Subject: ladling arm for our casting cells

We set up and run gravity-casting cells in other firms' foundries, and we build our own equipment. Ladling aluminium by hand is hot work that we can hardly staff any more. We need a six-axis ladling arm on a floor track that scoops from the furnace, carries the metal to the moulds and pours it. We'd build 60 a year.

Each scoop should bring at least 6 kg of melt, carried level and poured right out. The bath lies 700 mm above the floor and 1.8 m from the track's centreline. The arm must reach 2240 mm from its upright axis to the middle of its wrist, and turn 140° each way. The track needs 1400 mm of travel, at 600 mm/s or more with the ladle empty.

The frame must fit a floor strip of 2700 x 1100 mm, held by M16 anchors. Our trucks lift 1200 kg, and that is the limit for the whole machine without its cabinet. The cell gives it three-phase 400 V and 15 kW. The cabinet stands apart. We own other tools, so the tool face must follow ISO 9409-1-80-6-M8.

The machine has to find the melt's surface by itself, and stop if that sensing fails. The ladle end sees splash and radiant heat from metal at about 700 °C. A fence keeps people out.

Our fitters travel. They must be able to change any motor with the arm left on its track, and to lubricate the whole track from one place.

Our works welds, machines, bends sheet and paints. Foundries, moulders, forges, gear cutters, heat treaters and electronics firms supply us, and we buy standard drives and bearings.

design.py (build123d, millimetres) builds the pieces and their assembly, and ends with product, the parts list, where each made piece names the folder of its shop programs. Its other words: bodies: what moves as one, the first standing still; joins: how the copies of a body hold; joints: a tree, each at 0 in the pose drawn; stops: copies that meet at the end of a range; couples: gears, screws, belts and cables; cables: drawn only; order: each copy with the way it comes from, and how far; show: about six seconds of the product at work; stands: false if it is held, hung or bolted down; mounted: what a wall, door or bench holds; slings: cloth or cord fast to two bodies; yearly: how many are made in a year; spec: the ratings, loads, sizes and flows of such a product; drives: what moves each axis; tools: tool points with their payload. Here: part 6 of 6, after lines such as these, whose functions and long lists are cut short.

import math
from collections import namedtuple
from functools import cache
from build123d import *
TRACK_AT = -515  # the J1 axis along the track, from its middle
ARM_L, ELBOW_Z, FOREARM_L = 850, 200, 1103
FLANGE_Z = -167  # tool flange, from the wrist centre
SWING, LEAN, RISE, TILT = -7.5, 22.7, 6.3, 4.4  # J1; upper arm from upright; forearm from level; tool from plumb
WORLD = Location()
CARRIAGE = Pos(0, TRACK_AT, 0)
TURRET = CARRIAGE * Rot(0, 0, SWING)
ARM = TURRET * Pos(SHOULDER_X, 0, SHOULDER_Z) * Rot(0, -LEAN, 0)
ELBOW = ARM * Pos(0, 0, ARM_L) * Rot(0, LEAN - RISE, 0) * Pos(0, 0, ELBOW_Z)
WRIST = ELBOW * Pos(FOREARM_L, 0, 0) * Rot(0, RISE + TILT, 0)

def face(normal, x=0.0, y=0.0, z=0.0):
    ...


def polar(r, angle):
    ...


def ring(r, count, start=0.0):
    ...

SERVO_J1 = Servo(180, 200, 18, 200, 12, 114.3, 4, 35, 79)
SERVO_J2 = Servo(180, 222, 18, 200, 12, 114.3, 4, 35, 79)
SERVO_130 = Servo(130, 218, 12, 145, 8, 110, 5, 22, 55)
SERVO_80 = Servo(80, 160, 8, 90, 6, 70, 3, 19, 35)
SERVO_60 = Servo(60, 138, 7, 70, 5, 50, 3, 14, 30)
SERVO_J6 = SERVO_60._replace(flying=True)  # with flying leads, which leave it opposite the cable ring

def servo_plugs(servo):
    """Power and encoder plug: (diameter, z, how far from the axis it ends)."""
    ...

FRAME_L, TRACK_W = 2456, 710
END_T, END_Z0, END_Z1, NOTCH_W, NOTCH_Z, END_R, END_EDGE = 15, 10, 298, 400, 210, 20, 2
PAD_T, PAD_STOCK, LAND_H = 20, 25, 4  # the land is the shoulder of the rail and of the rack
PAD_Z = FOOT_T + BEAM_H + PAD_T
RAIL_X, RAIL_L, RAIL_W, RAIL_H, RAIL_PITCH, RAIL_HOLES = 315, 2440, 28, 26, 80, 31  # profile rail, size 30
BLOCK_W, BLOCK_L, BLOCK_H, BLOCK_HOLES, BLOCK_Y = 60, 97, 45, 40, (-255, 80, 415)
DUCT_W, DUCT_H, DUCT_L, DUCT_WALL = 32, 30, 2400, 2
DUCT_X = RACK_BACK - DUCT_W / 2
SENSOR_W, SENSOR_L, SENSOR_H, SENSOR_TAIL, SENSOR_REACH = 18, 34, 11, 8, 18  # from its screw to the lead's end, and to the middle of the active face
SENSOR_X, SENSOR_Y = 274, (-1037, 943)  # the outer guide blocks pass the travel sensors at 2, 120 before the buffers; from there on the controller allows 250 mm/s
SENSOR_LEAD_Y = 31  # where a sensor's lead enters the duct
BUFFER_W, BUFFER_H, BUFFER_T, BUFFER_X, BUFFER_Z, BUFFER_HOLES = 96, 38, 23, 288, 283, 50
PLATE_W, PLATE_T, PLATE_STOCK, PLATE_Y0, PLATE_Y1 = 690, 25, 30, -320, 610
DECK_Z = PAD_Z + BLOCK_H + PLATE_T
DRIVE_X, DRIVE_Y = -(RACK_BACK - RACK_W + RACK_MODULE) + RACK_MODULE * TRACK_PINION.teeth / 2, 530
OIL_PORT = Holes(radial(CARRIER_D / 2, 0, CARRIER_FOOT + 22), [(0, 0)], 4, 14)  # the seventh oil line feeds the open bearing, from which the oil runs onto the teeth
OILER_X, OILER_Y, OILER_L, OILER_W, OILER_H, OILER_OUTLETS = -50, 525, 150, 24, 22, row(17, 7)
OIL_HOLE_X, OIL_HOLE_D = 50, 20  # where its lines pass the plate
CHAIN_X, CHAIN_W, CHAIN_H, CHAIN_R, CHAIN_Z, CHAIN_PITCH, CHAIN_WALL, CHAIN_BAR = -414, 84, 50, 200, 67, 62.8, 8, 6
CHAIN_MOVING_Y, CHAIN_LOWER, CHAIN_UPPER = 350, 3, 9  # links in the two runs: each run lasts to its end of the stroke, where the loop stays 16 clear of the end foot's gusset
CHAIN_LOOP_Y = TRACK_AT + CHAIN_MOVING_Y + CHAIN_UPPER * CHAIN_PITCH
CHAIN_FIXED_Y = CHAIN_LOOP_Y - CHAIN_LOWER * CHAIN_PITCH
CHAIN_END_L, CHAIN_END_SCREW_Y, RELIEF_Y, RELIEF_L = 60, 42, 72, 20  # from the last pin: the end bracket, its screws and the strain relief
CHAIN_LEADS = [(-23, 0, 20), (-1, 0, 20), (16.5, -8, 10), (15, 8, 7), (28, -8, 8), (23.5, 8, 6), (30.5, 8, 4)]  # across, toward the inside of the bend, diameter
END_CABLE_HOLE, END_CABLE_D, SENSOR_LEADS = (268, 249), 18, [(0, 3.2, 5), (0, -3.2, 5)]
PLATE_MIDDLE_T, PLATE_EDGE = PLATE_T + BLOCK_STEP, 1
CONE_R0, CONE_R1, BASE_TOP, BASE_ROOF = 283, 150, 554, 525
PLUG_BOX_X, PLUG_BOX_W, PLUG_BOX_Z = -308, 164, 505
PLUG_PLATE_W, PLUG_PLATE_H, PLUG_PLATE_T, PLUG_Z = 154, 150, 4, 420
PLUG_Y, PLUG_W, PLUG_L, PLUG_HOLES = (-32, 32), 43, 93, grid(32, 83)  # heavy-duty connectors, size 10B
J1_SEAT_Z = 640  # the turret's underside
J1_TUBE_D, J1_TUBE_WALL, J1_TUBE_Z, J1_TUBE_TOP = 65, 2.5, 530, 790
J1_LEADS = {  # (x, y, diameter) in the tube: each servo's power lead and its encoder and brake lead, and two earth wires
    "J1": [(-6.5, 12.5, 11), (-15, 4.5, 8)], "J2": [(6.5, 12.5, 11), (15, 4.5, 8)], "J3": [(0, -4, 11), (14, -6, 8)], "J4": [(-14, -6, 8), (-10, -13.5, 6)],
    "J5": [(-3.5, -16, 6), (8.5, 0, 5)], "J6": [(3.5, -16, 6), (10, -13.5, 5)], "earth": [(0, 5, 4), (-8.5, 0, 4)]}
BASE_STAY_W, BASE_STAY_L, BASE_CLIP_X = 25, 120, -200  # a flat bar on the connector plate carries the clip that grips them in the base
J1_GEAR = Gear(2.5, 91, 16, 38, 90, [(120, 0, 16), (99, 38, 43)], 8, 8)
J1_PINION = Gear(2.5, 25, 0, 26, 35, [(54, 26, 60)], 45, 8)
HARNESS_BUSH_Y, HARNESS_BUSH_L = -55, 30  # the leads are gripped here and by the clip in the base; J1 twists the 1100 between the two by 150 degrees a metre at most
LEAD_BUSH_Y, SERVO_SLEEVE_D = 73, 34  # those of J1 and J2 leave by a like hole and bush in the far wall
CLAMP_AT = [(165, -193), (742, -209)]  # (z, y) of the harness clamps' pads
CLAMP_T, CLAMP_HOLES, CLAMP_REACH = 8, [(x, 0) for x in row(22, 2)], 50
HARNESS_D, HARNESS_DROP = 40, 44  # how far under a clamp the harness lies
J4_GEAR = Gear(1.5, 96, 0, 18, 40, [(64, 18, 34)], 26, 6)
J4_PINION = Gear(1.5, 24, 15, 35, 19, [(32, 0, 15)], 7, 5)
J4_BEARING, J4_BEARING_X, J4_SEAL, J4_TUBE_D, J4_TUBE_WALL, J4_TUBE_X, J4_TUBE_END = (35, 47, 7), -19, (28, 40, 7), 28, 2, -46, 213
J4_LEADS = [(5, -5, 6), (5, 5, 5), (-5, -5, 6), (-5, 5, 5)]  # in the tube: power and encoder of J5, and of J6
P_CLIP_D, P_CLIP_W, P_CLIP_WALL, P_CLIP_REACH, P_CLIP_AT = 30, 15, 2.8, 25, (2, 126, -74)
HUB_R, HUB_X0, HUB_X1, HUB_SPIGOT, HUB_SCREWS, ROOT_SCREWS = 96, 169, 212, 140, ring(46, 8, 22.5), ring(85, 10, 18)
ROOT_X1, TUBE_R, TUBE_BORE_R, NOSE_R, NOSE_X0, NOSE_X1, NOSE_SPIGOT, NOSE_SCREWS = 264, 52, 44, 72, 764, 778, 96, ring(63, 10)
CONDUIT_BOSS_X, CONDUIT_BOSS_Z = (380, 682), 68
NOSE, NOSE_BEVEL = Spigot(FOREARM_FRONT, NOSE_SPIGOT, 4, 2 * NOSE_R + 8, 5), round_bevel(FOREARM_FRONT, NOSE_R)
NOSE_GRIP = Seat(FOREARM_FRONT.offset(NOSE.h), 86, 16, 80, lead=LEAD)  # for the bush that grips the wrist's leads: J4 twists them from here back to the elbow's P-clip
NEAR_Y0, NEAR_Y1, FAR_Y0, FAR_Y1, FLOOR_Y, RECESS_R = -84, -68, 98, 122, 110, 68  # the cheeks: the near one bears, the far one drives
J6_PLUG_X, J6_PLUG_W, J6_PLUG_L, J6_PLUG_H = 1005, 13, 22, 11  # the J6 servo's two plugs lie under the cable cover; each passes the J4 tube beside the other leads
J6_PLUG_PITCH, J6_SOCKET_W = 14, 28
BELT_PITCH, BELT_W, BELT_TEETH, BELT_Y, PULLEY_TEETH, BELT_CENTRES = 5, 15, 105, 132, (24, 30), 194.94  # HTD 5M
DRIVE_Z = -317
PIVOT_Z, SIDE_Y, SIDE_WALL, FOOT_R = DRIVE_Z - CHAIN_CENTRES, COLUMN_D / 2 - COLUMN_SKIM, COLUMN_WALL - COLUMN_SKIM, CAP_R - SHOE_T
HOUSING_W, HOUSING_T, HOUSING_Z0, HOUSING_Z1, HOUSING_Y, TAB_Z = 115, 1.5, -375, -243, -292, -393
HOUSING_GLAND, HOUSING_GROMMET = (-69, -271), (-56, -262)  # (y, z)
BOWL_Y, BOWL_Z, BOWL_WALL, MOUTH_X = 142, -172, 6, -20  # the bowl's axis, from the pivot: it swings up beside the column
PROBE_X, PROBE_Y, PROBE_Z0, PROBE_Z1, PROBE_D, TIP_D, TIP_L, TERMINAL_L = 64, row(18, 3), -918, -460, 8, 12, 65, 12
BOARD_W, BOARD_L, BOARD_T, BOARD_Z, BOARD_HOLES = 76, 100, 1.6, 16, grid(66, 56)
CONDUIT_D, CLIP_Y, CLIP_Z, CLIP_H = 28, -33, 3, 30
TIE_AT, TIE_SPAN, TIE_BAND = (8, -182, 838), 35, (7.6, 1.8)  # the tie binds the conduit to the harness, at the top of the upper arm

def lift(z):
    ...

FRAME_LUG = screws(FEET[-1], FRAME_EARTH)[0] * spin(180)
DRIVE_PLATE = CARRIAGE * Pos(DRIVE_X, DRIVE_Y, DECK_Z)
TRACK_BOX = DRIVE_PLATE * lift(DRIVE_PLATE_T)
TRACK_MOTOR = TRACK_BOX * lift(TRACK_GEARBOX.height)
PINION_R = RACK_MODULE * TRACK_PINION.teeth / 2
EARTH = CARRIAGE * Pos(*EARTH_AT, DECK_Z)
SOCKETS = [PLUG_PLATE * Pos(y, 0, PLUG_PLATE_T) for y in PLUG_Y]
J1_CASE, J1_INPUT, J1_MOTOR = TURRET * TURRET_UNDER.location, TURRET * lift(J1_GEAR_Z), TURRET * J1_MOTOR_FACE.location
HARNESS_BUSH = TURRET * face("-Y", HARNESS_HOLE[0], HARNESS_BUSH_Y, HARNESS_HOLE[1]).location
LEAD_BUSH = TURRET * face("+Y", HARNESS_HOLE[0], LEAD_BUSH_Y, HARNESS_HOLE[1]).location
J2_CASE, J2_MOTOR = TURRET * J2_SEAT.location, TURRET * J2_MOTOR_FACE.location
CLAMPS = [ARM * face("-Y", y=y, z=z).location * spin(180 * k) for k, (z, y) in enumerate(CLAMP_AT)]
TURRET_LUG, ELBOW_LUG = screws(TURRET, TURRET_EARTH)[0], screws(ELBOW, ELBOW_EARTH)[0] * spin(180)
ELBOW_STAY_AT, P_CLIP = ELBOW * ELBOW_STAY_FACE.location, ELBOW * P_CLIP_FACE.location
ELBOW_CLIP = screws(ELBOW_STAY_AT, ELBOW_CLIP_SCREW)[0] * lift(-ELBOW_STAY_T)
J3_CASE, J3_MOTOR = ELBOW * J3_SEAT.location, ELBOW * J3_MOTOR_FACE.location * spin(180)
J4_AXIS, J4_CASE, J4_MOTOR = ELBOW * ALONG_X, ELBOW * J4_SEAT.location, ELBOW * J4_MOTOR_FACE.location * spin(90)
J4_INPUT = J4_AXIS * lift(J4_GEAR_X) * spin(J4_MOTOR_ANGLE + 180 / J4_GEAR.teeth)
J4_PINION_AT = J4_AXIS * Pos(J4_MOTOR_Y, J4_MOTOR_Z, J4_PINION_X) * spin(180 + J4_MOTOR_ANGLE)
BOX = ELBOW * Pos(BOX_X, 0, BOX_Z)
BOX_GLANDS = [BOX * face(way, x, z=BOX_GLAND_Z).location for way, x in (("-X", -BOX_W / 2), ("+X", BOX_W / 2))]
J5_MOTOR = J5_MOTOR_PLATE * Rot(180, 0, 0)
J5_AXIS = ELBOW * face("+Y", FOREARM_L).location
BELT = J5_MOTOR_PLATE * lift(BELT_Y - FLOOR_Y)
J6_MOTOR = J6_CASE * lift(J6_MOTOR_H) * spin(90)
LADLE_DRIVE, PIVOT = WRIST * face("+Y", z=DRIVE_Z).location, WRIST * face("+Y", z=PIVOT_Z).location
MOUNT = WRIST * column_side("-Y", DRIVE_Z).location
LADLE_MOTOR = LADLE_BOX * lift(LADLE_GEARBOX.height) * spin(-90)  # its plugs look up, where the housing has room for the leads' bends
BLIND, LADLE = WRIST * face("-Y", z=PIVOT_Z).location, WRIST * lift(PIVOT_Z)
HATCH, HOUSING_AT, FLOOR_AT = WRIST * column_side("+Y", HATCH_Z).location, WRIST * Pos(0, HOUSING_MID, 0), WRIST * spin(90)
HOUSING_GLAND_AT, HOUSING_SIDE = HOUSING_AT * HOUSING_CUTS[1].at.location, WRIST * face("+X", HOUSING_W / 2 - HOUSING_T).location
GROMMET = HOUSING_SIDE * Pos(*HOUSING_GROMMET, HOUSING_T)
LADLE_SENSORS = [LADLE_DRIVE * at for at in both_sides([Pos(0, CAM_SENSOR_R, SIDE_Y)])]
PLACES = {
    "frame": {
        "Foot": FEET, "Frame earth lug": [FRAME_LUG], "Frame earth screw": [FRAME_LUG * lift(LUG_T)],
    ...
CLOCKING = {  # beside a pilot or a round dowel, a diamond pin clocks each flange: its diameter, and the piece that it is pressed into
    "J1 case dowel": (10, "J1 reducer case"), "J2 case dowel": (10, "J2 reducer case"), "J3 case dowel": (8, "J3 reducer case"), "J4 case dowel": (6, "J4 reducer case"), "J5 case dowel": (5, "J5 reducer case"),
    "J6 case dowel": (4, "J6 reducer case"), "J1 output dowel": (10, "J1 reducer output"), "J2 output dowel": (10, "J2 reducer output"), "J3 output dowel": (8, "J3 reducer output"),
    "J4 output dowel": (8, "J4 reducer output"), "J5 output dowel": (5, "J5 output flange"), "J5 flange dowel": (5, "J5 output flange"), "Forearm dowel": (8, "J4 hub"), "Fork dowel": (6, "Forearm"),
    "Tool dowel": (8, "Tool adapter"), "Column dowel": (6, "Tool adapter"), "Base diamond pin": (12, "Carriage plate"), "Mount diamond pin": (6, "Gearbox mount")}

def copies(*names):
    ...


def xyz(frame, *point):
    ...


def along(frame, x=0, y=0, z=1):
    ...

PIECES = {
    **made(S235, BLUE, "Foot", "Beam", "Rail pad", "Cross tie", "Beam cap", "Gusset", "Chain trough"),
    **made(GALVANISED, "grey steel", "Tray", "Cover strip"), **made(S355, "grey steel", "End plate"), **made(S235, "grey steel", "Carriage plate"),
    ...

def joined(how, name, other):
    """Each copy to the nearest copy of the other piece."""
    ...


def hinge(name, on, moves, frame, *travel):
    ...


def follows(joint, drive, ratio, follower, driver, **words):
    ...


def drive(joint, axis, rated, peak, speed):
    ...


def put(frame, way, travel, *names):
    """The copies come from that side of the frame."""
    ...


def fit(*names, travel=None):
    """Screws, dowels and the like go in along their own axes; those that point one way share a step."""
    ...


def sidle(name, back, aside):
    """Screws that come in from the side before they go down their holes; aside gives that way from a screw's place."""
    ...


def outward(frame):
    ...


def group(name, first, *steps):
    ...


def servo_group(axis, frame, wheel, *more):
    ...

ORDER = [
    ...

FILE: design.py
    group("elbow", ("Elbow",), put(J3_CASE, "+Z", 90, "@J3 reducer"), *fit("J3 case screw"), put(J3_MOTOR, "+Z", 30, "J3 seal"), put(J3_MOTOR, "+Z", 110, "@J3 drive"), *fit("J3 servo screw"),
          put(J4_AXIS, "+Z", 160, "@J4 reducer"), *fit("J4 case screw"), put(J4_AXIS, "-Z", 30, "Rear cover O-ring", "J4 servo O-ring", "Elbow earth lug"), *fit("Elbow earth screw"),
          put(J4_AXIS, "-Z", 30, "@J4 cover"), *fit("Rear cover screw"), put(J4_MOTOR, "+Z", 50, "@J4 drive"), *fit("J4 servo screw"),
          put(J4_AXIS, "+Z", 40, "J4 hub"), *fit("Hub screw", "Forearm dowel"), put(J4_AXIS, "-Z", 440, "J4 cable tube"), put(J4_AXIS, "-Z", 20, "J4 edge ring"),
          *fit("Elbow plug ring", "Elbow grease plug", travel=30), put(ELBOW, "+Y", 30, "@elbow stay"), *fit("Elbow stay screw"), *fit("P-clip", travel=20), *fit("P-clip screw")),
    put(ARM, "+Y", 60, "@elbow"), *fit("J3 arm screw", "J3 arm bolt", travel=130),
    *(step for k, at in enumerate(CLAMPS, 1) for step in (group(f"clamp {k}", (f"Harness clip-{k}",), put(at, "+Z", 20, f"Harness clamp-{k}"), put(at, "+Z", 30, f"Harness clip screw-{k}")), put(at, "+Z", 100, f"@clamp {k}"))),
    *fit("Harness clamp screw"), {"put": copies("Cable tie"), "in_place": "tied"},
    put(ELBOW, "+X", 20, "Forearm"), *fit("Forearm screw", "Fork dowel"), *fit("Wrist lead bush", travel=30), put(ELBOW, "+X", 20, "Fork"), *sidle("Fork screw", 30, outward(J4_AXIS)),
    group("J6 drive", ("J6 reducer case", "J6 reducer output", "J6 wave generator"), put(WRIST, "+Z", 40, "J6 servo case", "J6 servo rotor"), *fit("J6 servo screw", "J6 case dowel")),
    group("J5 reducer", ("J5 reducer case", "J5 reducer output", "J5 wave generator"), *fit("J5 case dowel"), put(J5_AXIS, "+Z", 10, "J5 output O-ring")),
    group("wrist", ("Wrist body",), put(WRIST, "-Z", 190, "@J6 drive"), *fit("J6 case screw"), put(WRIST, "+Y", 20, "@J5 reducer"), *fit("J5 case screw")),
    group("pulley hub", ("J5 input hub",), *(put(J5_AXIS, way, 30, f"Pulley bearing outer ring-{k}", f"Pulley bearing inner ring-{k}") for k, way in ((1, "-Z"), (2, "+Z")))),
    group("J5 flange", ("J5 output flange",), put(J5_AXIS, "-Z", 50, "@pulley hub"), put(J5_AXIS, "-Z", 40, "J5 output dowel", "J5 flange dowel"), put(J5_AXIS, "+Z", 20, "J5 seal")),
    group("cable ring", ("J5 cable ring",), put(J5_AXIS, "+Z", 30, "J5 bearing outer ring", "J5 bearing inner ring")),
    put(ELBOW, "+X", 220, "@wrist"), put(ELBOW, "+Y", 50, "@J5 flange"), *fit("J5 output screw", "J5 flange screw"), put(ELBOW, "-Y", 40, "@cable ring"), *fit("Cable ring screw"),
    put(ELBOW, "-Y", 20, "J6 socket", "J6 plug", "J6 encoder plug"), *fit("J6 socket screw"), put(ELBOW, "+Y", 20, "Wrist pulley"), *fit("Pulley screw"),
    servo_group("J5", J5_MOTOR, "Motor pulley", *fit("Pulley set screw"), put(J5_MOTOR, "-Z", 50, "J5 motor plate"), *fit("J5 servo screw")), put(ELBOW, "+Y", 200, "@J5 drive"),
    {"put": copies("Timing belt"), "in_place": "wound"},  # endless: it is laid over the pulleys with the servo slid toward the wrist
    group("tensioner", ("Tension block",), *fit("Tension screw")), put(ELBOW, "+Y", 40, "@tensioner"), *fit("Tension block screw", "Motor plate screw"), *fit("Cable cover", "Belt cover", travel=40), *fit("Cable cover screw", "Belt cover screw"),
    put(BOX, "+Z", 20, "Junction box"), *fit("Junction box screw"), put(BOX, "+Z", 110, "Probe board"), *fit("Board screw"), *fit("Box conduit fitting", travel=20),
    *({"put": [nut], "path": [along(at, z=-12), along(BOX, z=80)]} for nut, at in zip(copies("Box fitting nut"), BOX_GLANDS)), put(BOX, "+Z", 20, "Junction box lid"), *fit("Lid screw"), *fit("Conduit clip", travel=20), *fit("Clip screw"),
    group("adapter", ("Tool adapter",), *fit("Tool dowel", "Column dowel")), put(WRIST, "-Z", 20, "@adapter"), *fit("Adapter screw"),
    group("column", ("Column",), put(WRIST, "+Z", 20, "Column flange"), put(WRIST, "-Z", 30, "Column shoe")), put(WRIST, "-Z", 20, "@column"), *fit("Column screw"),  # bare, so that the driver passes along it
    group("blind cap", ("Blind cap",), put(BLIND, "-Z", 30, "Blind cap bush")),
    *(group(cap.lower(), (cap,), put(PIVOT, "+Z", 20, f"{cap} bush")) for cap in ("Drive cap", "Open cap")),
    group("ladle shaft", ("Ladle shaft",), *fit("Sprocket key", travel=10), put(PIVOT, "+Z", 120, "Lower sprocket"), *fit("Lower sprocket set screw")),
    group("ladle gearbox", ("Ladle gearbox case", "Ladle gearbox output", "Ladle gearbox input"), put(MOUNT, "-Z", 100, "Gearbox mount"), *fit("Ladle gearbox screw", "Mount dowel", "Mount diamond pin"), put(MOUNT, "-Z", 60, "Upper sprocket"),
          *fit("Upper sprocket set screw"), put(MOUNT, "+Z", 40, "Ladle servo case", "Ladle servo rotor"), *fit("Ladle servo screw")),
    group("motor housing", ("Motor housing",), put(WRIST, "+X", 30, "Housing side"), put(WRIST, "-Y", 30, "Housing floor"), *fit("Tool conduit fitting", travel=20),
          {"put": copies("Tool fitting nut"), "path": [along(HOUSING_GLAND_AT, z=-14), along(WRIST, 0, 90, 0)]}, *fit("Grommet", travel=10)),
    *(group(f"probe {k}", (f"Probe tip-{k}",), put(WRIST, "+Z", 20, f"Probe rod-{k}")) for k in (1, 2, 3)),
    group("cam", ("Cam disc",), put(LADLE_DRIVE, "-Z", 12, "Cam flag")),
    put(BLIND, "+Z", 30, "@blind cap"), *fit("Blind cap screw"), put(PIVOT, "+Z", 80, "@ladle shaft"), put(MOUNT, "+Z", 90, "@ladle gearbox"), *fit("Mount screw"), {"put": copies("Roller chain"), "in_place": "threaded"},
    put(PIVOT, "+Z", 60, "@drive cap"), put(PIVOT, "+Z", 100, "@open cap"), *fit("Open cap screw"),
    put(HATCH, "+Z", 20, "Chain hatch", "Ladle sensor"), *fit("Hatch screw", "Ladle sensor screw"), put(LADLE_DRIVE, "+Z", 20, "@cam"), *fit("Cam screw"),
    *fit("Probe plate", travel=20), *fit("Probe block", "Probe spacer", "Probe barrel", travel=40), *fit("Probe block screw"),
    *(put(WRIST, "-Z", 270, f"@probe {k}") for k in (1, 2, 3)), *fit("Probe clamp screw"), *fit("Probe terminal", travel=20),
    put(MOUNT, "+Z", 280, "@motor housing"), *fit("Housing top screw", "Housing tab screw"),
    *fit("Ladle key", travel=10), put(PIVOT, "+Z", 80, "Ladle"), *fit("Cross bolt"), *fit("Cross bolt nut", travel=20)]


def headings(way):
    """At each point a cable heads from the one before to the one after."""
    unit_step = lambda k: (way[k + 1] - way[k]).normalized() if 0 <= k < len(way) - 1 else Vector()
    return [(unit_step(k - 1) + unit_step(k)).normalized() for k in range(len(way))]


def lead(d, finish, *legs):
    """A cable along legs of (body, frame, points ...)."""
    bodies, way = zip(*((body, Vector(*xyz(frame, *p))) for body, frame, *points in legs for p in points))
    return {"d": d, "finish": finish, "through": [[body, [round(v, 1) for v in p], [round(v, 3) for v in heading]] for body, p, heading in zip(bodies, way, headings(way))]}


def plug(body, frame, motor, k, run=25):
    """The last leg, straight into a servo's power (0) or encoder (1) plug."""
    _, z, reach = servo_plugs(motor)[k]
    return body, frame, (-reach - run, 0, z), (-reach, 0, z)


def through_chain(k):
    """From one strain relief to the other."""
    (x, z, _), reach = CHAIN_LEADS[k], RELIEF_Y + RELIEF_L
    x, low, top = CHAIN_X + x, CHAIN_Z + z, CHAIN_Z + 2 * CHAIN_R - z
    return [("frame", WORLD, *((x, y, low) for y in (CHAIN_FIXED_Y - reach, CHAIN_FIXED_Y - RELIEF_Y, CHAIN_FIXED_Y, CHAIN_LOOP_Y - 40)),
             *((x, CHAIN_LOOP_Y + y, CHAIN_Z + CHAIN_R + h) for y, h in (polar(CHAIN_R - z, a) for a in range(-90, 91, 30)))),
            ("carriage", CARRIAGE, *((x, y, top) for y in (CHAIN_LOOP_Y - TRACK_AT - 40, CHAIN_MOVING_Y, CHAIN_MOVING_Y - RELIEF_Y, CHAIN_MOVING_Y - reach)))]


def from_cabinet(k, y):
    """Over the floor beside the track, over the middle foot and through the chain."""
    x, z, _ = CHAIN_LEADS[k]
    over = 82 + x / 2 + z
    floor = "frame", WORLD, (-1250, -1180 - y, 10), (-900, -1130 - y, 10), (-600 + x, -960 - y, 10), (CHAIN_X - 40 + x, -600, 10), (CHAIN_X + x, -260, 22), (CHAIN_X + x, -70, over + 4), (CHAIN_X + x, 55, over)
    return floor, *through_chain(k)


def to_base_plug(k):
    """From the drag chain in an S to the power plug (0) or the signal plug (1)."""
    x, y, z = CHAIN_X + CHAIN_LEADS[k][0], CHAIN_MOVING_Y - RELIEF_Y - RELIEF_L, CHAIN_Z + 2 * CHAIN_R
    r = (y - PLUG_Y[k]) / 3
    bends = [Vector(x - r, y - 2 * r * turn) + Vector(*polar(r, a)) for turn, angles in enumerate((range(-15, -90, -15), range(90, 271, 15))) for a in angles]
    fall = lambda n: (1 - math.cos(math.pi * (n / len(bends)) ** (2 - k))) / 2  # the power cable passes over the other
    return ("carriage", CARRIAGE, *((p.X, p.Y, z + (PLUG_Z - z) * fall(n)) for n, p in enumerate(bends, 1))), ("carriage", SOCKETS[k], (0, 0, 118))


def from_socket(axis, k, socket):
    """A lead from its socket through the clip, round the free loop in the base and up the J1 tube; it keeps its place in the bundle."""
    (x, y, _), way, across, places = J1_LEADS[axis][k], [Vector(p) for p in BASE_LOOP], Vector(1, 0, 0), []
    for p, heading in zip(way, headings(way)):
        across = (across - heading * across.dot(heading)).normalized()
        places.insert(0, p + across * x + across.cross(heading) * y)
    pole = [(PLUG_BOX_X + run, PLUG_Y[socket] + places[0].Y / 2, places[0].Z) for run in (10, 22)]
    return [("carriage", CARRIAGE, *pole, *places), ("turret", TURRET, *((x, y, J1_TUBE_TOP - down) for down in (40, 0)))]


def to_bush(axis, k, bush, side):
    """From the tube's top over to a bush of the turret; side is 1 for the far one."""
    x, y, _ = J1_LEADS[axis][k]
    mouth = TURRET.inverse() * bush * Pos(0.85 * x, y - 8 * side)
    turn = (x + 0.5 * (mouth.position.X - x), y + 0.29 * (mouth.position.Y - y), J1_TUBE_TOP + 0.71 * (mouth.position.Z - J1_TUBE_TOP))
    return [("turret", TURRET, turn, tuple(mouth.position))]


def to_elbow(axis, k, socket):
    """In the harness up the upper arm, as far as its first fork."""
    return [*from_socket(axis, k, socket), *to_bush(axis, k, HARNESS_BUSH, -1), *ARM_HARNESS]


def servo_lead(axis, k, *legs, finish=None):
    """Unbroken from the base to its plug: the power lead (0) from the power socket, the encoder and brake lead (1) from the signal socket."""
    start = [*from_socket(axis, k, k), *to_bush(axis, k, LEAD_BUSH, 1), *TURRET_HARNESS] if axis in ("J1", "J2") else to_elbow(axis, k, k)
    return lead(J1_LEADS[axis][k][2], finish or RUBBER, *start, *legs)


def from_oiler(k):
    """From an outlet of the distributor down through the plate."""
    out, (dx, dy) = OILER_Y + OILER_OUTLETS[k], OIL_WAYS[k]
    return (OILER_X + OILER_W / 2 + 26, out, DECK_Z + OILER_H / 2), (OIL_HOLE_X - 35, (out + OILER_Y) / 2, DECK_Z + 20), (OIL_HOLE_X + dx, OILER_Y + dy, DECK_Z + 2), (OIL_HOLE_X + dx, OILER_Y + dy, OIL_Z + 5)


def oil_line(k, side, y):
    """Under the plate to a guide block."""
    lane = side * (150 + y / 20)
    run = [(lane, v, OIL_Z) for v in (420, 390, y + 140, y + 110)] if y < max(BLOCK_Y) else [(side * 150, y + 45, OIL_Z)]
    return lead(4, WHITE, ("carriage", CARRIAGE, *from_oiler(k), (OIL_HOLE_X + OIL_WAYS[k][0] + 12 * side, OILER_Y - 24, OIL_Z - 4), *run, (side * 250, y + 42, OIL_Z), (side * (RAIL_X - BLOCK_W / 2 + 1), y + 42, OIL_Z)))

def sensor_lead(k):
    """From a travel sensor's tail round into the duct, along it, and out through the bush."""
    y, low, z = SENSOR_Y[k], PAD_Z + LAND_H + SENSOR_H / 2, END_CABLE_HOLE[1] + SENSOR_LEADS[1 - k][1]
    turn = [(SENSOR_X, y + SENSOR_TAIL, low), *((x + u, y + SENSOR_LEAD_Y - 15 + v, low) for x, angles in ((SENSOR_X - 15, (0, 45, 90)), (DUCT_X + 8, (90, 135, 180))) for u, v in (polar(15, a) for a in angles))]
    return lead(5, RUBBER, ("frame", WORLD, *turn, *((DUCT_X - 7, v, z) for v in (y - 30, y - 50, -1115, -1140)), (DUCT_X + 10, -DUCT_L / 2, z), *((END_CABLE_HOLE[0], -FRAME_L / 2 - t, z) for t in (-2, END_T / 2, END_T + 2)),
                            (275 - 8 * k, -1270 - 6 * k, 205), (225 - 14 * k, -1266, 70), (120, -1270 - 10 * k, 3), (-100, -1272 - 30 * k, 3), (-480, -1285 - 45 * k, 3), (-820, -1180 - 20 * k, 3), (-1250, -1160 + 50 * k, 3)))


def j6_leads(k):
    """The arm's lead ends in its plug. The servo's own runs straight out through the ring, and round it, with slack for J5, to the socket."""
    d, side, level = J4_LEADS[2 + k][2], 2 * k - 1, NEAR_Y0 - J6_PLUG_H / 2
    loop, lane = [(FOREARM_L + x, level - 2.5, side * z) for x, z in ((22, 13), (42, 30), (26, 51), (-10, 53), (-38, 30))], side * J6_PLUG_PITCH / 2
    return [servo_lead("J6", k, *wrist_leads(2 + k), ("forearm", ELBOW, (835, -35, lane), (872, -68, lane), (930, level, lane), (J6_PLUG_X - J6_PLUG_L, level, lane))),
            lead(d, RUBBER, ("forearm", ELBOW, (J6_PLUG_X + J6_PLUG_L, level, lane), (J6_PLUG_X + J6_PLUG_L + 14, level, lane + 2 * side), *loop[::-1]), plug("wrist", J6_MOTOR, SERVO_J6, k, 40))]


def ladle_lead(k, d):
    """From the conduit's fitting round into the housing, along under its roof, and down into the servo's power (0) or encoder (1) plug."""
    (_, z, reach), r, (y, level) = servo_plugs(SERVO_60)[k], LAID_BEND * d, HOUSING_GLAND
    x, lane, quarter = -HOUSING_W / 2, y + 3 - 6 * k, [polar(r, a) for a in range(90, -1, -15)]
    inward = [(x, lane, level), *((x + 14 - k + u, lane - r + v, level) for u, v in quarter)]
    return lead(d, RUBBER, ("tool", WRIST, *inward), ("tool", LADLE_MOTOR, *((-reach - v, k * (u - r) / 3, z - r + u) for u, v in quarter)))


def in_clip(k, *steps):
    """Points of the upper arm, so far along it from the middle of a harness clip."""
    (z, y), way = CLAMP_AT[k], 1 if k else -1
    return [(0, y + HARNESS_DROP, z + way * CLAMP_REACH + step) for step in steps]


def sleeve(d, before, *legs):
    """A branch's sleeve, from the end of the one before."""
    body, frame, *points = before[-1]
    return lead(d, SLEEVE, (body, frame, points[-1]), *legs)


def to_lug(body, lug):
    return body, lug, (-40, 0, 6), (-20, 0, 3.2)


def wrist_leads(k):
    """From the elbow's first fork through the J4 tube to the bush in the forearm's nose."""
    (y, z, _), nose = J4_LEADS[k], NOSE_X1 + NOSE.h
    return [*J4_BRANCH, *WRIST_BRANCH, ("elbow", ELBOW, (-150 - z, 15 + y, -70), (-125 - z / 2, y, z - 12), (-75, y, z), (J4_TUBE_X, y, z)),
            ("forearm", ELBOW, *((x, y, z) for x in (J4_TUBE_END - 20, HUB_X1 + 20)), (500, 2 * y, z - 20), *((x, 2 * y, z) for x in (nose - NOSE_GRIP.depth, nose)))]


SLEEVE, CONDUIT, RUBBER, WHITE, EARTH_WIRE = "#85868c fabric", "black plastic", "black rubber", "white plastic", "green and yellow plastic"
CONDUIT_START = (-500, 30, 480)  # where leads enter the conduit
LAID_BEND = 5  # a screened lead that lies still bends on so many diameters
OIL_Z, OIL_WAYS = DECK_Z - PLATE_MIDDLE_T - 4, [*ring(6, 6, 240), (0, 0)]  # the seven lines lie side by side in their hole
BASE_LOOP = [(0, 0, J1_TUBE_Z + 40), (0, 0, BASE_ROOF - 10), (0, 15, 450), (25, 70, 385), (88, 82, 348), (135, 10, 338), (105, -82, 345), (10, -125, 360), (-80, -88, 385), (-140, -18, 410),
             (BASE_CLIP_X + 10, 0, PLUG_Z), (BASE_CLIP_X - 10, 0, PLUG_Z)]  # the middle of the bundle, from the tube down to the clip
# The middle lines of the sleeves. Each branch starts where the one before it ends.
TURRET_HARNESS = [("turret", LEAD_BUSH, (0, 0, HARNESS_BUSH_L), (0, 0, HARNESS_BUSH_L + 25))]
J1_BRANCH, J2_BRANCH = [("turret", TURRET, (-25, 172, 845), (-100, 185, 830), (-210, 160, 822), (-305, 110, 840))], [("turret", TURRET, (-8, 185, 872))]
ARM_HARNESS = [("turret", HARNESS_BUSH, (0, 0, HARNESS_BUSH_L)), ("turret", TURRET, (3, -108, 848), (-2, -152, 822), (40, -225, 735), (165, -268, 704), (262, -250, 830)),
               ("upper arm", ARM, (22, -214, 0), (6, -165, 66), *in_clip(0, 0, 40), (8, -146, 450), *in_clip(1, -60, 0), TIE_AT, (34, -210, 886)),
               ("elbow", ELBOW, (130, -215, -135), (212, -135, -212), (214, -30, -252)), ("elbow", ELBOW_CLIP, *((0, y, -HARNESS_DROP) for y in (14, -8, -22)))]
J4_BRANCH = [("elbow", ELBOW, (200, 114, -236), (172, 128, -188), (120, 130, -142)), ("elbow", P_CLIP, *((x, P_CLIP_REACH, P_CLIP_D / 2 + P_CLIP_WALL) for x in (30, 0, -30, -70)))]
J1_TAIL = [("turret", TURRET, (-368, 80, 866), (-381, 24, 900)), plug("turret", J1_MOTOR, SERVO_J1, 0, 24)]
J2_TAIL = [("turret", TURRET, (15, 232, 940)), plug("turret", J2_MOTOR, SERVO_J2, 0)]
J3_TAIL = [("elbow", ELBOW, (210, 120, -245), (205, 156, -218)), plug("elbow", J3_MOTOR, SERVO_130, 0, 22)]
WRIST_BRANCH = [("elbow", ELBOW, (-130, 122, -110), (-142, 70, -100))]
ARM_CONDUIT = [
    ("carriage", CARRIAGE, CONDUIT_START, (-420, -75, 470), (-285, -185, 415), (-155, -290, 420), (-95, -325, 530), (-95, -280, 665)),
    ("turret", TURRET, (-85, -185, 780), (-5, -190, 845), (85, -305, 820), (195, -365, 800), (275, -335, 895)),
    ("upper arm", ARM, (-20, -205, 20), (-36, -156, 75), (-36, -136, 115), (-35, -139, 190), (-30, -146, 450), (-35, -160, 740), (TIE_AT[0] - TIE_SPAN, *TIE_AT[1:]), (-44, -210, 890)),
    ("elbow", ELBOW, (-92, -130, -68), (-108, -60, 50), (-101, -9, 140), (-70, 0, 181)), ("elbow", BOX_GLANDS[0], (0, 0, 26), (0, 0, 0))]
TOOL_CONDUIT = [
    ("elbow", BOX_GLANDS[1], (0, 0, 0), (0, 0, 40)), ("elbow", ELBOW, (236, -62, 186), (252, -135, 150)),
    ("forearm", ELBOW, (280, -140, 80), (322, -72, 62), (362, CLIP_Y, CONDUIT_BOSS_Z + CLIP_Z), *((x, CLIP_Y, CONDUIT_BOSS_Z + CLIP_Z) for x in (CONDUIT_BOSS_X[0], 400, 530, 660, CONDUIT_BOSS_X[1], 700)),
     (754, -85, 50), (792, -205, -25), (790, -325, -185), (790, -335, -305), (825, -250, -358), (870, -160, -335)),
    ("tool", WRIST, (-140, -86, -292)), ("tool", HOUSING_GLAND_AT, (0, 0, 40), (0, 0, 0))]
# The cabinet stands apart, with the main switch, a breaker for each rail and the drivers' current limits. Its rails, and what they feed:
#   400 V three-phase, 25 A -> 560 V link -> eight servo drivers. Peak currents: track 19 A, J1 25 A, J2 36 A, J3 19 A, J4 and J5 8 A each, J6 and ladle 4 A each.
#     J1 to J6: the power cable -> power socket (40 A poles for J1 to J3, 10 A for the wrist, and its earth contacts) -> a power lead for each servo (2.5 mm2 cores for J1 to J3, 0.75 for the wrist)
#     -> its power plug, that of J6 under the cable cover. Track: its own lead through the drag chain. Ladle: a lead in the black conduit, through the junction box.
#   24 V, 10 A, switched by one brake relay an axis -> eight brakes of 0.3 to 1 A; and 5 V, 0.2 A from each driver -> its encoder, which also reports the thermal protector.
#     J1 to J6: the signal cable -> signal socket (seven poles an axis: brake, supply, data pair and screen; the power plug doesn't fit it) -> an encoder and brake lead for each servo -> its small plug.
#     Track: its second lead through the drag chain. Ladle: the lead in the conduit.
#   The harness is these twelve torsion-rated leads and two earth wires, none of them spliced. It is fed in from the base with its plugs on, one at a time, so that the sockets pass no bore;
#     then the slit bushes, the clips and the sleeves, which wrap round it, are closed.
#   24 V, 2 A, its 0 V earthed -> the probe board (fuse 0.5 A, two transistor outputs) and two ladle sensors, through the conduit; two travel sensors, through the duct. All report to the controller's inputs.
#     The probes' circuits are closed at rest: each runs out to its probe and back on two cores, and its output is on while all is whole and dry. The melt shorts the level probe (stop and fill),
#     or the middle one (overtravel: back off), to the other outer probe or to the earthed ladle. A broken core or a blown fuse drops the output as well, and so stops the arm.
#   Earth: a core in each power lead, and 6 mm2 to the frame's foot, through the drag chain to the carriage, and in the harness to the turret and the elbow.
#   The stop buttons of cabinet and pendant open two contactors ahead of the drivers, in two channels, once the arm has braked along its path, and drop the brakes.
# The conduit slides in the forearm's clips as J4 turns. Inside it, and inside the cloth sleeves, the leads are drawn on the middle line
CABLES = [
    *(lead(20, finish, *from_cabinet(k, y), *to_base_plug(k)) for k, (y, finish) in enumerate(((0, "light grey rubber"), (-40, WHITE)))),
    *(lead(d, RUBBER, *from_cabinet(2 + k, y), ("carriage", CARRIAGE, (CHAIN_X + 16, 162, 492), (CHAIN_X + 16, 155, 555), (CHAIN_X + 8, 230, 595 + 50 * k), (-450, 430, 590 + 60 * k), (-445, 505, 582 + 66 * k)), plug("carriage", TRACK_MOTOR, SERVO_130, k, 50))
      for k, (d, y) in enumerate(((10, -80), (7, -100)))),
    lead(8, RUBBER, *from_cabinet(4, -120), ("carriage", CARRIAGE, (-415, 130, 485), (-485, 80, 490)), *ARM_CONDUIT, *TOOL_CONDUIT),  # the ladle's servo
    lead(6, RUBBER, *from_cabinet(5, 25), ("carriage", CARRIAGE, (-425, 130, 470), (-485, 80, 490)), *ARM_CONDUIT, ("elbow", BOX, (-42, -12, 72), (-10, -42, 52), (0, -42, BOARD_Z + 10))),
    lead(5, RUBBER, ("elbow", BOX, (0, 42, BOARD_Z + 10), (10, 42, 52), (42, 12, 72)), *TOOL_CONDUIT),  # probes and ladle sensors
    lead(4, EARTH_WIRE, ("frame", WORLD, (-1250, -1255, 2), (-900, -1225, 2), (-560, -1195, 6)), to_lug("frame", FRAME_LUG)),
    lead(4, EARTH_WIRE, *from_cabinet(6, -135), ("carriage", CARRIAGE, (-374, 165, 435)), ("carriage", EARTH, (-62, 0, 30)), to_lug("carriage", EARTH)),
    lead(4, EARTH_WIRE, *from_socket("earth", 0, 0), ("turret", TURRET, (-8, 16, 818), (-24, 38, 816), (-22, 58, 797)), to_lug("turret", TURRET_LUG)),
    lead(4, EARTH_WIRE, *to_elbow("earth", 1, 0), *J4_BRANCH, *WRIST_BRANCH, ("elbow", ELBOW, (-125, 40, -96), (-70, 42, -92), (-42, 38, -72)), to_lug("elbow", ELBOW_LUG)),
    *(oil_line(k, side, y) for k, (side, y) in enumerate((side, y) for side in (-1, 1) for y in BLOCK_Y)),
    lead(4, WHITE, ("carriage", CARRIAGE, *from_oiler(6), (OIL_HOLE_X - 24, OILER_Y + 4, OIL_Z - 8), (DRIVE_X + 72, DRIVE_Y, OIL_Z - 2)), ("carriage", DRIVE_PLATE * OIL_PORT.at.location, (0, 0, 4), (0, 0, -6))),
    servo_lead("J1", 0, *J1_BRANCH, *J1_TAIL), servo_lead("J1", 1, *J1_BRANCH, ("turret", TURRET, (-335, 60, 920), (-325, 20, 975)), plug("turret", J1_MOTOR, SERVO_J1, 1, 40)),
    servo_lead("J2", 0, *J2_BRANCH, *J2_TAIL), servo_lead("J2", 1, *J2_BRANCH, ("turret", TURRET, (30, 285, 925)), plug("turret", J2_MOTOR, SERVO_J2, 1, 40)),
    servo_lead("J3", 0, *J3_TAIL), servo_lead("J3", 1, ("elbow", ELBOW, (205, 215, -218)), plug("elbow", J3_MOTOR, SERVO_130, 1, 40), finish="light grey rubber"),
    *(servo_lead("J4", k, *J4_BRANCH, ("elbow", ELBOW, (-118 - 16 * k, 148, -68), *((-145 - 28 * k, *p) for p in ((166, -8), (160, 25), (138, 38), (115, 32)))), plug("elbow", J4_MOTOR, SERVO_80, k, 10)) for k in (0, 1)),
    *(servo_lead("J5", k, *wrist_leads(k), ("forearm", ELBOW, (826, 3 - 27 * k, 0)), plug("forearm", J5_MOTOR, SERVO_80, k, 12)) for k in (0, 1)),
    *j6_leads(0), *j6_leads(1),
    lead(SERVO_SLEEVE_D, SLEEVE, ("turret", LEAD_BUSH, (0, 0, 0)), *TURRET_HARNESS, *J1_BRANCH, *J1_TAIL), sleeve(30, TURRET_HARNESS, *J2_BRANCH, *J2_TAIL),
    lead(HARNESS_D, SLEEVE, ("turret", HARNESS_BUSH, (0, 0, 0)), *ARM_HARNESS), sleeve(26, ARM_HARNESS, *J3_TAIL), sleeve(P_CLIP_D, ARM_HARNESS, *J4_BRANCH, *WRIST_BRANCH),
    lead(CONDUIT_D, CONDUIT, *ARM_CONDUIT), lead(CONDUIT_D, CONDUIT, *TOOL_CONDUIT),
    *(ladle_lead(k, d) for k, d in enumerate((6, 5))),
    *(lead(3, WHITE, ("tool", HOUSING_GLAND_AT, (0, 0, 0)), ("tool", WRIST, (-40, -66, -264), (10, -58, -260)), ("tool", GROMMET, (y / 5, 0, -6), (y / 5, 0, 10)),
           ("tool", WRIST, (78, y / 3 - 25, -300), (62, y / 2, -385), (84, y, -450), (102, y, -462), (104, y, -438), (78, y, -416), (PROBE_X, y, PROBE_Z1 + TERMINAL_L + 14), (PROBE_X, y, PROBE_Z1 + TERMINAL_L))) for y in PROBE_Y),
    *(lead(3, RUBBER, ("tool", HOUSING_GLAND_AT, (0, 0, 0)), ("tool", WRIST, (-40, -66, -268), (10, -58, -266)), ("tool", GROMMET, (0, 4 * way, -6), (0, 4 * way, 10)),
           ("tool", WRIST, (70, -10, DRIVE_Z + way * 70), (50, 36, DRIVE_Z + way * 88), (14, 36, DRIVE_Z + way * 92)), ("tool", at, (0, SENSOR_TAIL + 11, SENSOR_H / 2), (0, SENSOR_TAIL, SENSOR_H / 2))) for way, at in zip((-1, 1), LADLE_SENSORS)),
    *(sensor_lead(k) for k in range(len(SENSOR_Y)))]

TRACK_RANGE = [BUFFER_T - FRAME_L / 2 - PLATE_Y0 - TRACK_AT, FRAME_L / 2 - BUFFER_T - PLATE_Y1 - TRACK_AT]
J5_POSE = 90 + RISE + TILT
product = {
    "name": "Six-axis ladling arm on a floor track",
    "yearly": 60,
    "pieces": PIECES,
    "bodies": {body: copies(*names) for body, names in PLACES.items()},
    # Steel is welded by MAG, stainless by TIG. The cable tubes and their guide bushes are set in retaining compound.
    "joins": [*(j for name in ("Foot", "Rail pad", "Beam cap") for j in joined("weld", name, "Beam")), ["Chain trough-1", "Beam-2", "weld"],
              *([tie, beam, "weld"] for tie in copies("Cross tie") for beam in copies("Beam")), *joined("weld", "Gusset", "Foot"), *joined("weld", "Gusset", "Beam"),
              *joined("weld", "Base stay", "Connector plate"), *joined("weld", "Column flange", "Column"), *joined("weld", "Column shoe", "Column"),
              *joined("weld", "Housing floor", "Motor housing"), *joined("weld", "Housing side", "Motor housing"), *joined("weld", "Housing side", "Housing floor"), *joined("weld", "Probe rod", "Probe tip"),
              *joined("glue", "J1 cable tube", "Base"), *joined("glue", "J4 cable tube", "J4 hub"), *joined("glue", "J1 guide bush", "Turret"), *joined("glue", "J4 guide bush", "J4 rear cover"), *joined("glue", "Stop pad", "Stop block"),
              *(j for cap in ("Drive cap", "Open cap", "Blind cap") for j in joined("press", f"{cap} bush", cap)), *joined("press", "Cam flag", "Cam disc"),
              *joined("press", "Base dowel", "Carriage plate"), *joined("press", "Mount dowel", "Gearbox mount"), *(j for name, (_, piece) in CLOCKING.items() for j in joined("press", name, piece)),
              *joined("press", "J1 seal", "Turret"), *joined("press", "J2 seal", "Turret"), *joined("press", "J3 seal", "Elbow"), *joined("press", "J4 seal", "J4 rear cover"), *joined("press", "J5 seal", "J5 output flange"),
              *joined("press", "Sensor lead bush", "End plate"), *joined("press", "Base harness bush", "J1 cable tube"), *joined("press", "Turret harness bush", "Turret"),
              *joined("press", "Turret lead bush", "Turret"), *joined("press", "Wrist lead bush", "Forearm"),
              *joined("press", "Pinion bearing inner ring", "Track gearbox output"), *joined("press", "Pulley bearing inner ring", "J5 input hub"),
              *joined("press", "J1 bearing inner ring", "J1 reducer input"), *joined("press", "J4 bearing inner ring", "J4 reducer input"), *joined("press", "J5 bearing inner ring", "J5 cable ring"),
              *joined("press", "J1 edge ring", "J1 cable tube"), *joined("press", "J4 edge ring", "J4 cable tube"), *joined("crimp", "Probe terminal", "Probe rod"), *joined("snap", "Grommet", "Housing side")],
    "joints": [
        {"name": "track", "type": "slide", "on": "frame", "moves": "carriage", "at": xyz(CARRIAGE, 0, 0, DECK_Z), "axis": [0, 1, 0], "range": TRACK_RANGE},
        hinge("J1", "carriage", "turret", TURRET * lift(J1_SEAT_Z), -160 - SWING, 160 - SWING),
        hinge("J2", "turret", "upper arm", ARM * face("+Y").location, -58 + LEAN, 142 + LEAN),
        hinge("J3", "upper arm", "elbow", ARM * face("+Y", z=ARM_L).location, RISE - LEAN - 115, RISE - LEAN + 70),
        hinge("J4", "elbow", "forearm", J4_CASE, -180, 180),
        hinge("J5", "forearm", "wrist", J5_AXIS, -115 - J5_POSE, 115 - J5_POSE),
        hinge("J6", "wrist", "tool", WRIST * lift(FLANGE_Z), -180, 180),  # what the tool's conduit allows
        hinge("ladle", "tool", "ladle", PIVOT, -10, 190),
        hinge("track pinion", "carriage", "track pinion", TRACK_BOX), hinge("track rotor", "carriage", "track rotor", TRACK_MOTOR),
        hinge("J1 gear", "turret", "J1 gear", J1_INPUT), hinge("J1 rotor", "turret", "J1 rotor", J1_MOTOR), hinge("J2 rotor", "turret", "J2 rotor", J2_MOTOR), hinge("J3 rotor", "elbow", "J3 rotor", J3_MOTOR),
        hinge("J4 gear", "elbow", "J4 gear", J4_INPUT), hinge("J4 rotor", "elbow", "J4 rotor", J4_PINION_AT),
        hinge("J5 input", "forearm", "J5 input", J5_AXIS * lift(BELT_Y)), hinge("J5 rotor", "forearm", "J5 rotor", BELT), hinge("J6 rotor", "wrist", "J6 rotor", J6_MOTOR),
        hinge("ladle drive", "tool", "ladle drive", LADLE_DRIVE), hinge("ladle rotor", "tool", "ladle rotor", LADLE_MOTOR)],
    "stops": [{"joint": "track", "at": at, "between": ["Carriage plate-1", buffer]} for at, buffer in zip(TRACK_RANGE, ("Buffer-3", "Buffer-1"))],
    "couples": [
        follows("track pinion", "track", math.degrees(1 / PINION_R), "Track pinion", "Rack"), follows("track rotor", "track pinion", 10, "Track gearbox input", "Track gearbox output", unit=True),
        follows("J1 gear", "J1", 41, "J1 reducer input", "J1 reducer output", unit=True), follows("J1 rotor", "J1 gear", -J1_GEAR.teeth / J1_PINION.teeth, "J1 pinion", "J1 centre gear"),
        follows("J2 rotor", "J2", 171, "J2 input gear", "J2 reducer output", unit=True), follows("J3 rotor", "J3", -150, "J3 input gear", "J3 reducer output", unit=True),
        follows("J4 gear", "J4", -32, "J4 reducer input", "J4 reducer output", unit=True), follows("J4 rotor", "J4 gear", -J4_GEAR.teeth / J4_PINION.teeth, "J4 pinion", "J4 centre gear"),
        follows("J5 input", "J5", 101, "J5 wave generator", "J5 reducer case", unit=True),
        {"follows": "J5 rotor", "drive": "J5 input", "between": copies("Motor pulley", "Wrist pulley"), "belt": "Timing belt-1"},
        follows("J6 rotor", "J6", -80, "J6 wave generator", "J6 reducer output", unit=True),
        {"follows": "ladle drive", "drive": "ladle", "between": copies("Upper sprocket", "Lower sprocket"), "belt": "Roller chain-1"},
        follows("ladle rotor", "ladle drive", -100, "Ladle gearbox input", "Ladle gearbox output", unit=True)],
    "slings": [["Drag chain-1", "frame", "carriage"]],  # a chain of links that rolls, and is never taut
    "drives": [drive("track", "Track", 3000, 8000, 800), drive("J1", "J1", 2000, 4900, 120), drive("J2", "J2", 3100, 7800, 100), drive("J3", "J3", 1500, 2700, 120),
               drive("J4", "J4", 270, 660, 180), drive("J5", "J5", 300, 700, 180), drive("J6", "J6", 76, 180, 225), drive("ladle", "Ladle", 80, 160, 90)],
    "tools": [{"on": "Ladle-1", "at": xyz(WRIST, 78, BOWL_Y, PIVOT_Z + BOWL_Z), "payload_kg": 10}],
    "cables": CABLES,
    "order": ORDER,
    "show": [{"move": {"track": 420, "J1": 35, "ladle": 60}, "seconds": 1.5},
             {"move": {"J2": 38, "J3": 4, "J5": -42}, "seconds": 1},
             {"move": {"J2": 8, "J3": -14, "J5": 6, "ladle": 90}, "seconds": 1},
             {"move": {"track": -300, "J1": -35, "J6": 90}, "seconds": 1.5},
             {"move": {"J2": 22, "J3": -8, "J4": 10, "J5": -14, "ladle": 180}, "seconds": 1.2},
             {"move": {"track": 0, "J1": 0, "J2": 0, "J3": 0, "J4": 0, "J5": 0, "J6": 0, "ladle": 0}, "seconds": 2}],
    "stands": False,
    "mounted": copies("Foot"),  # anchored, inside the cell's fence, which guards the arm, the rack and the melt
    "spec": {"grams": 1100000,
             "volts": 400, "watts": 15000, "mates": [["J6 reducer output-1", "PCD 80"]]},
}
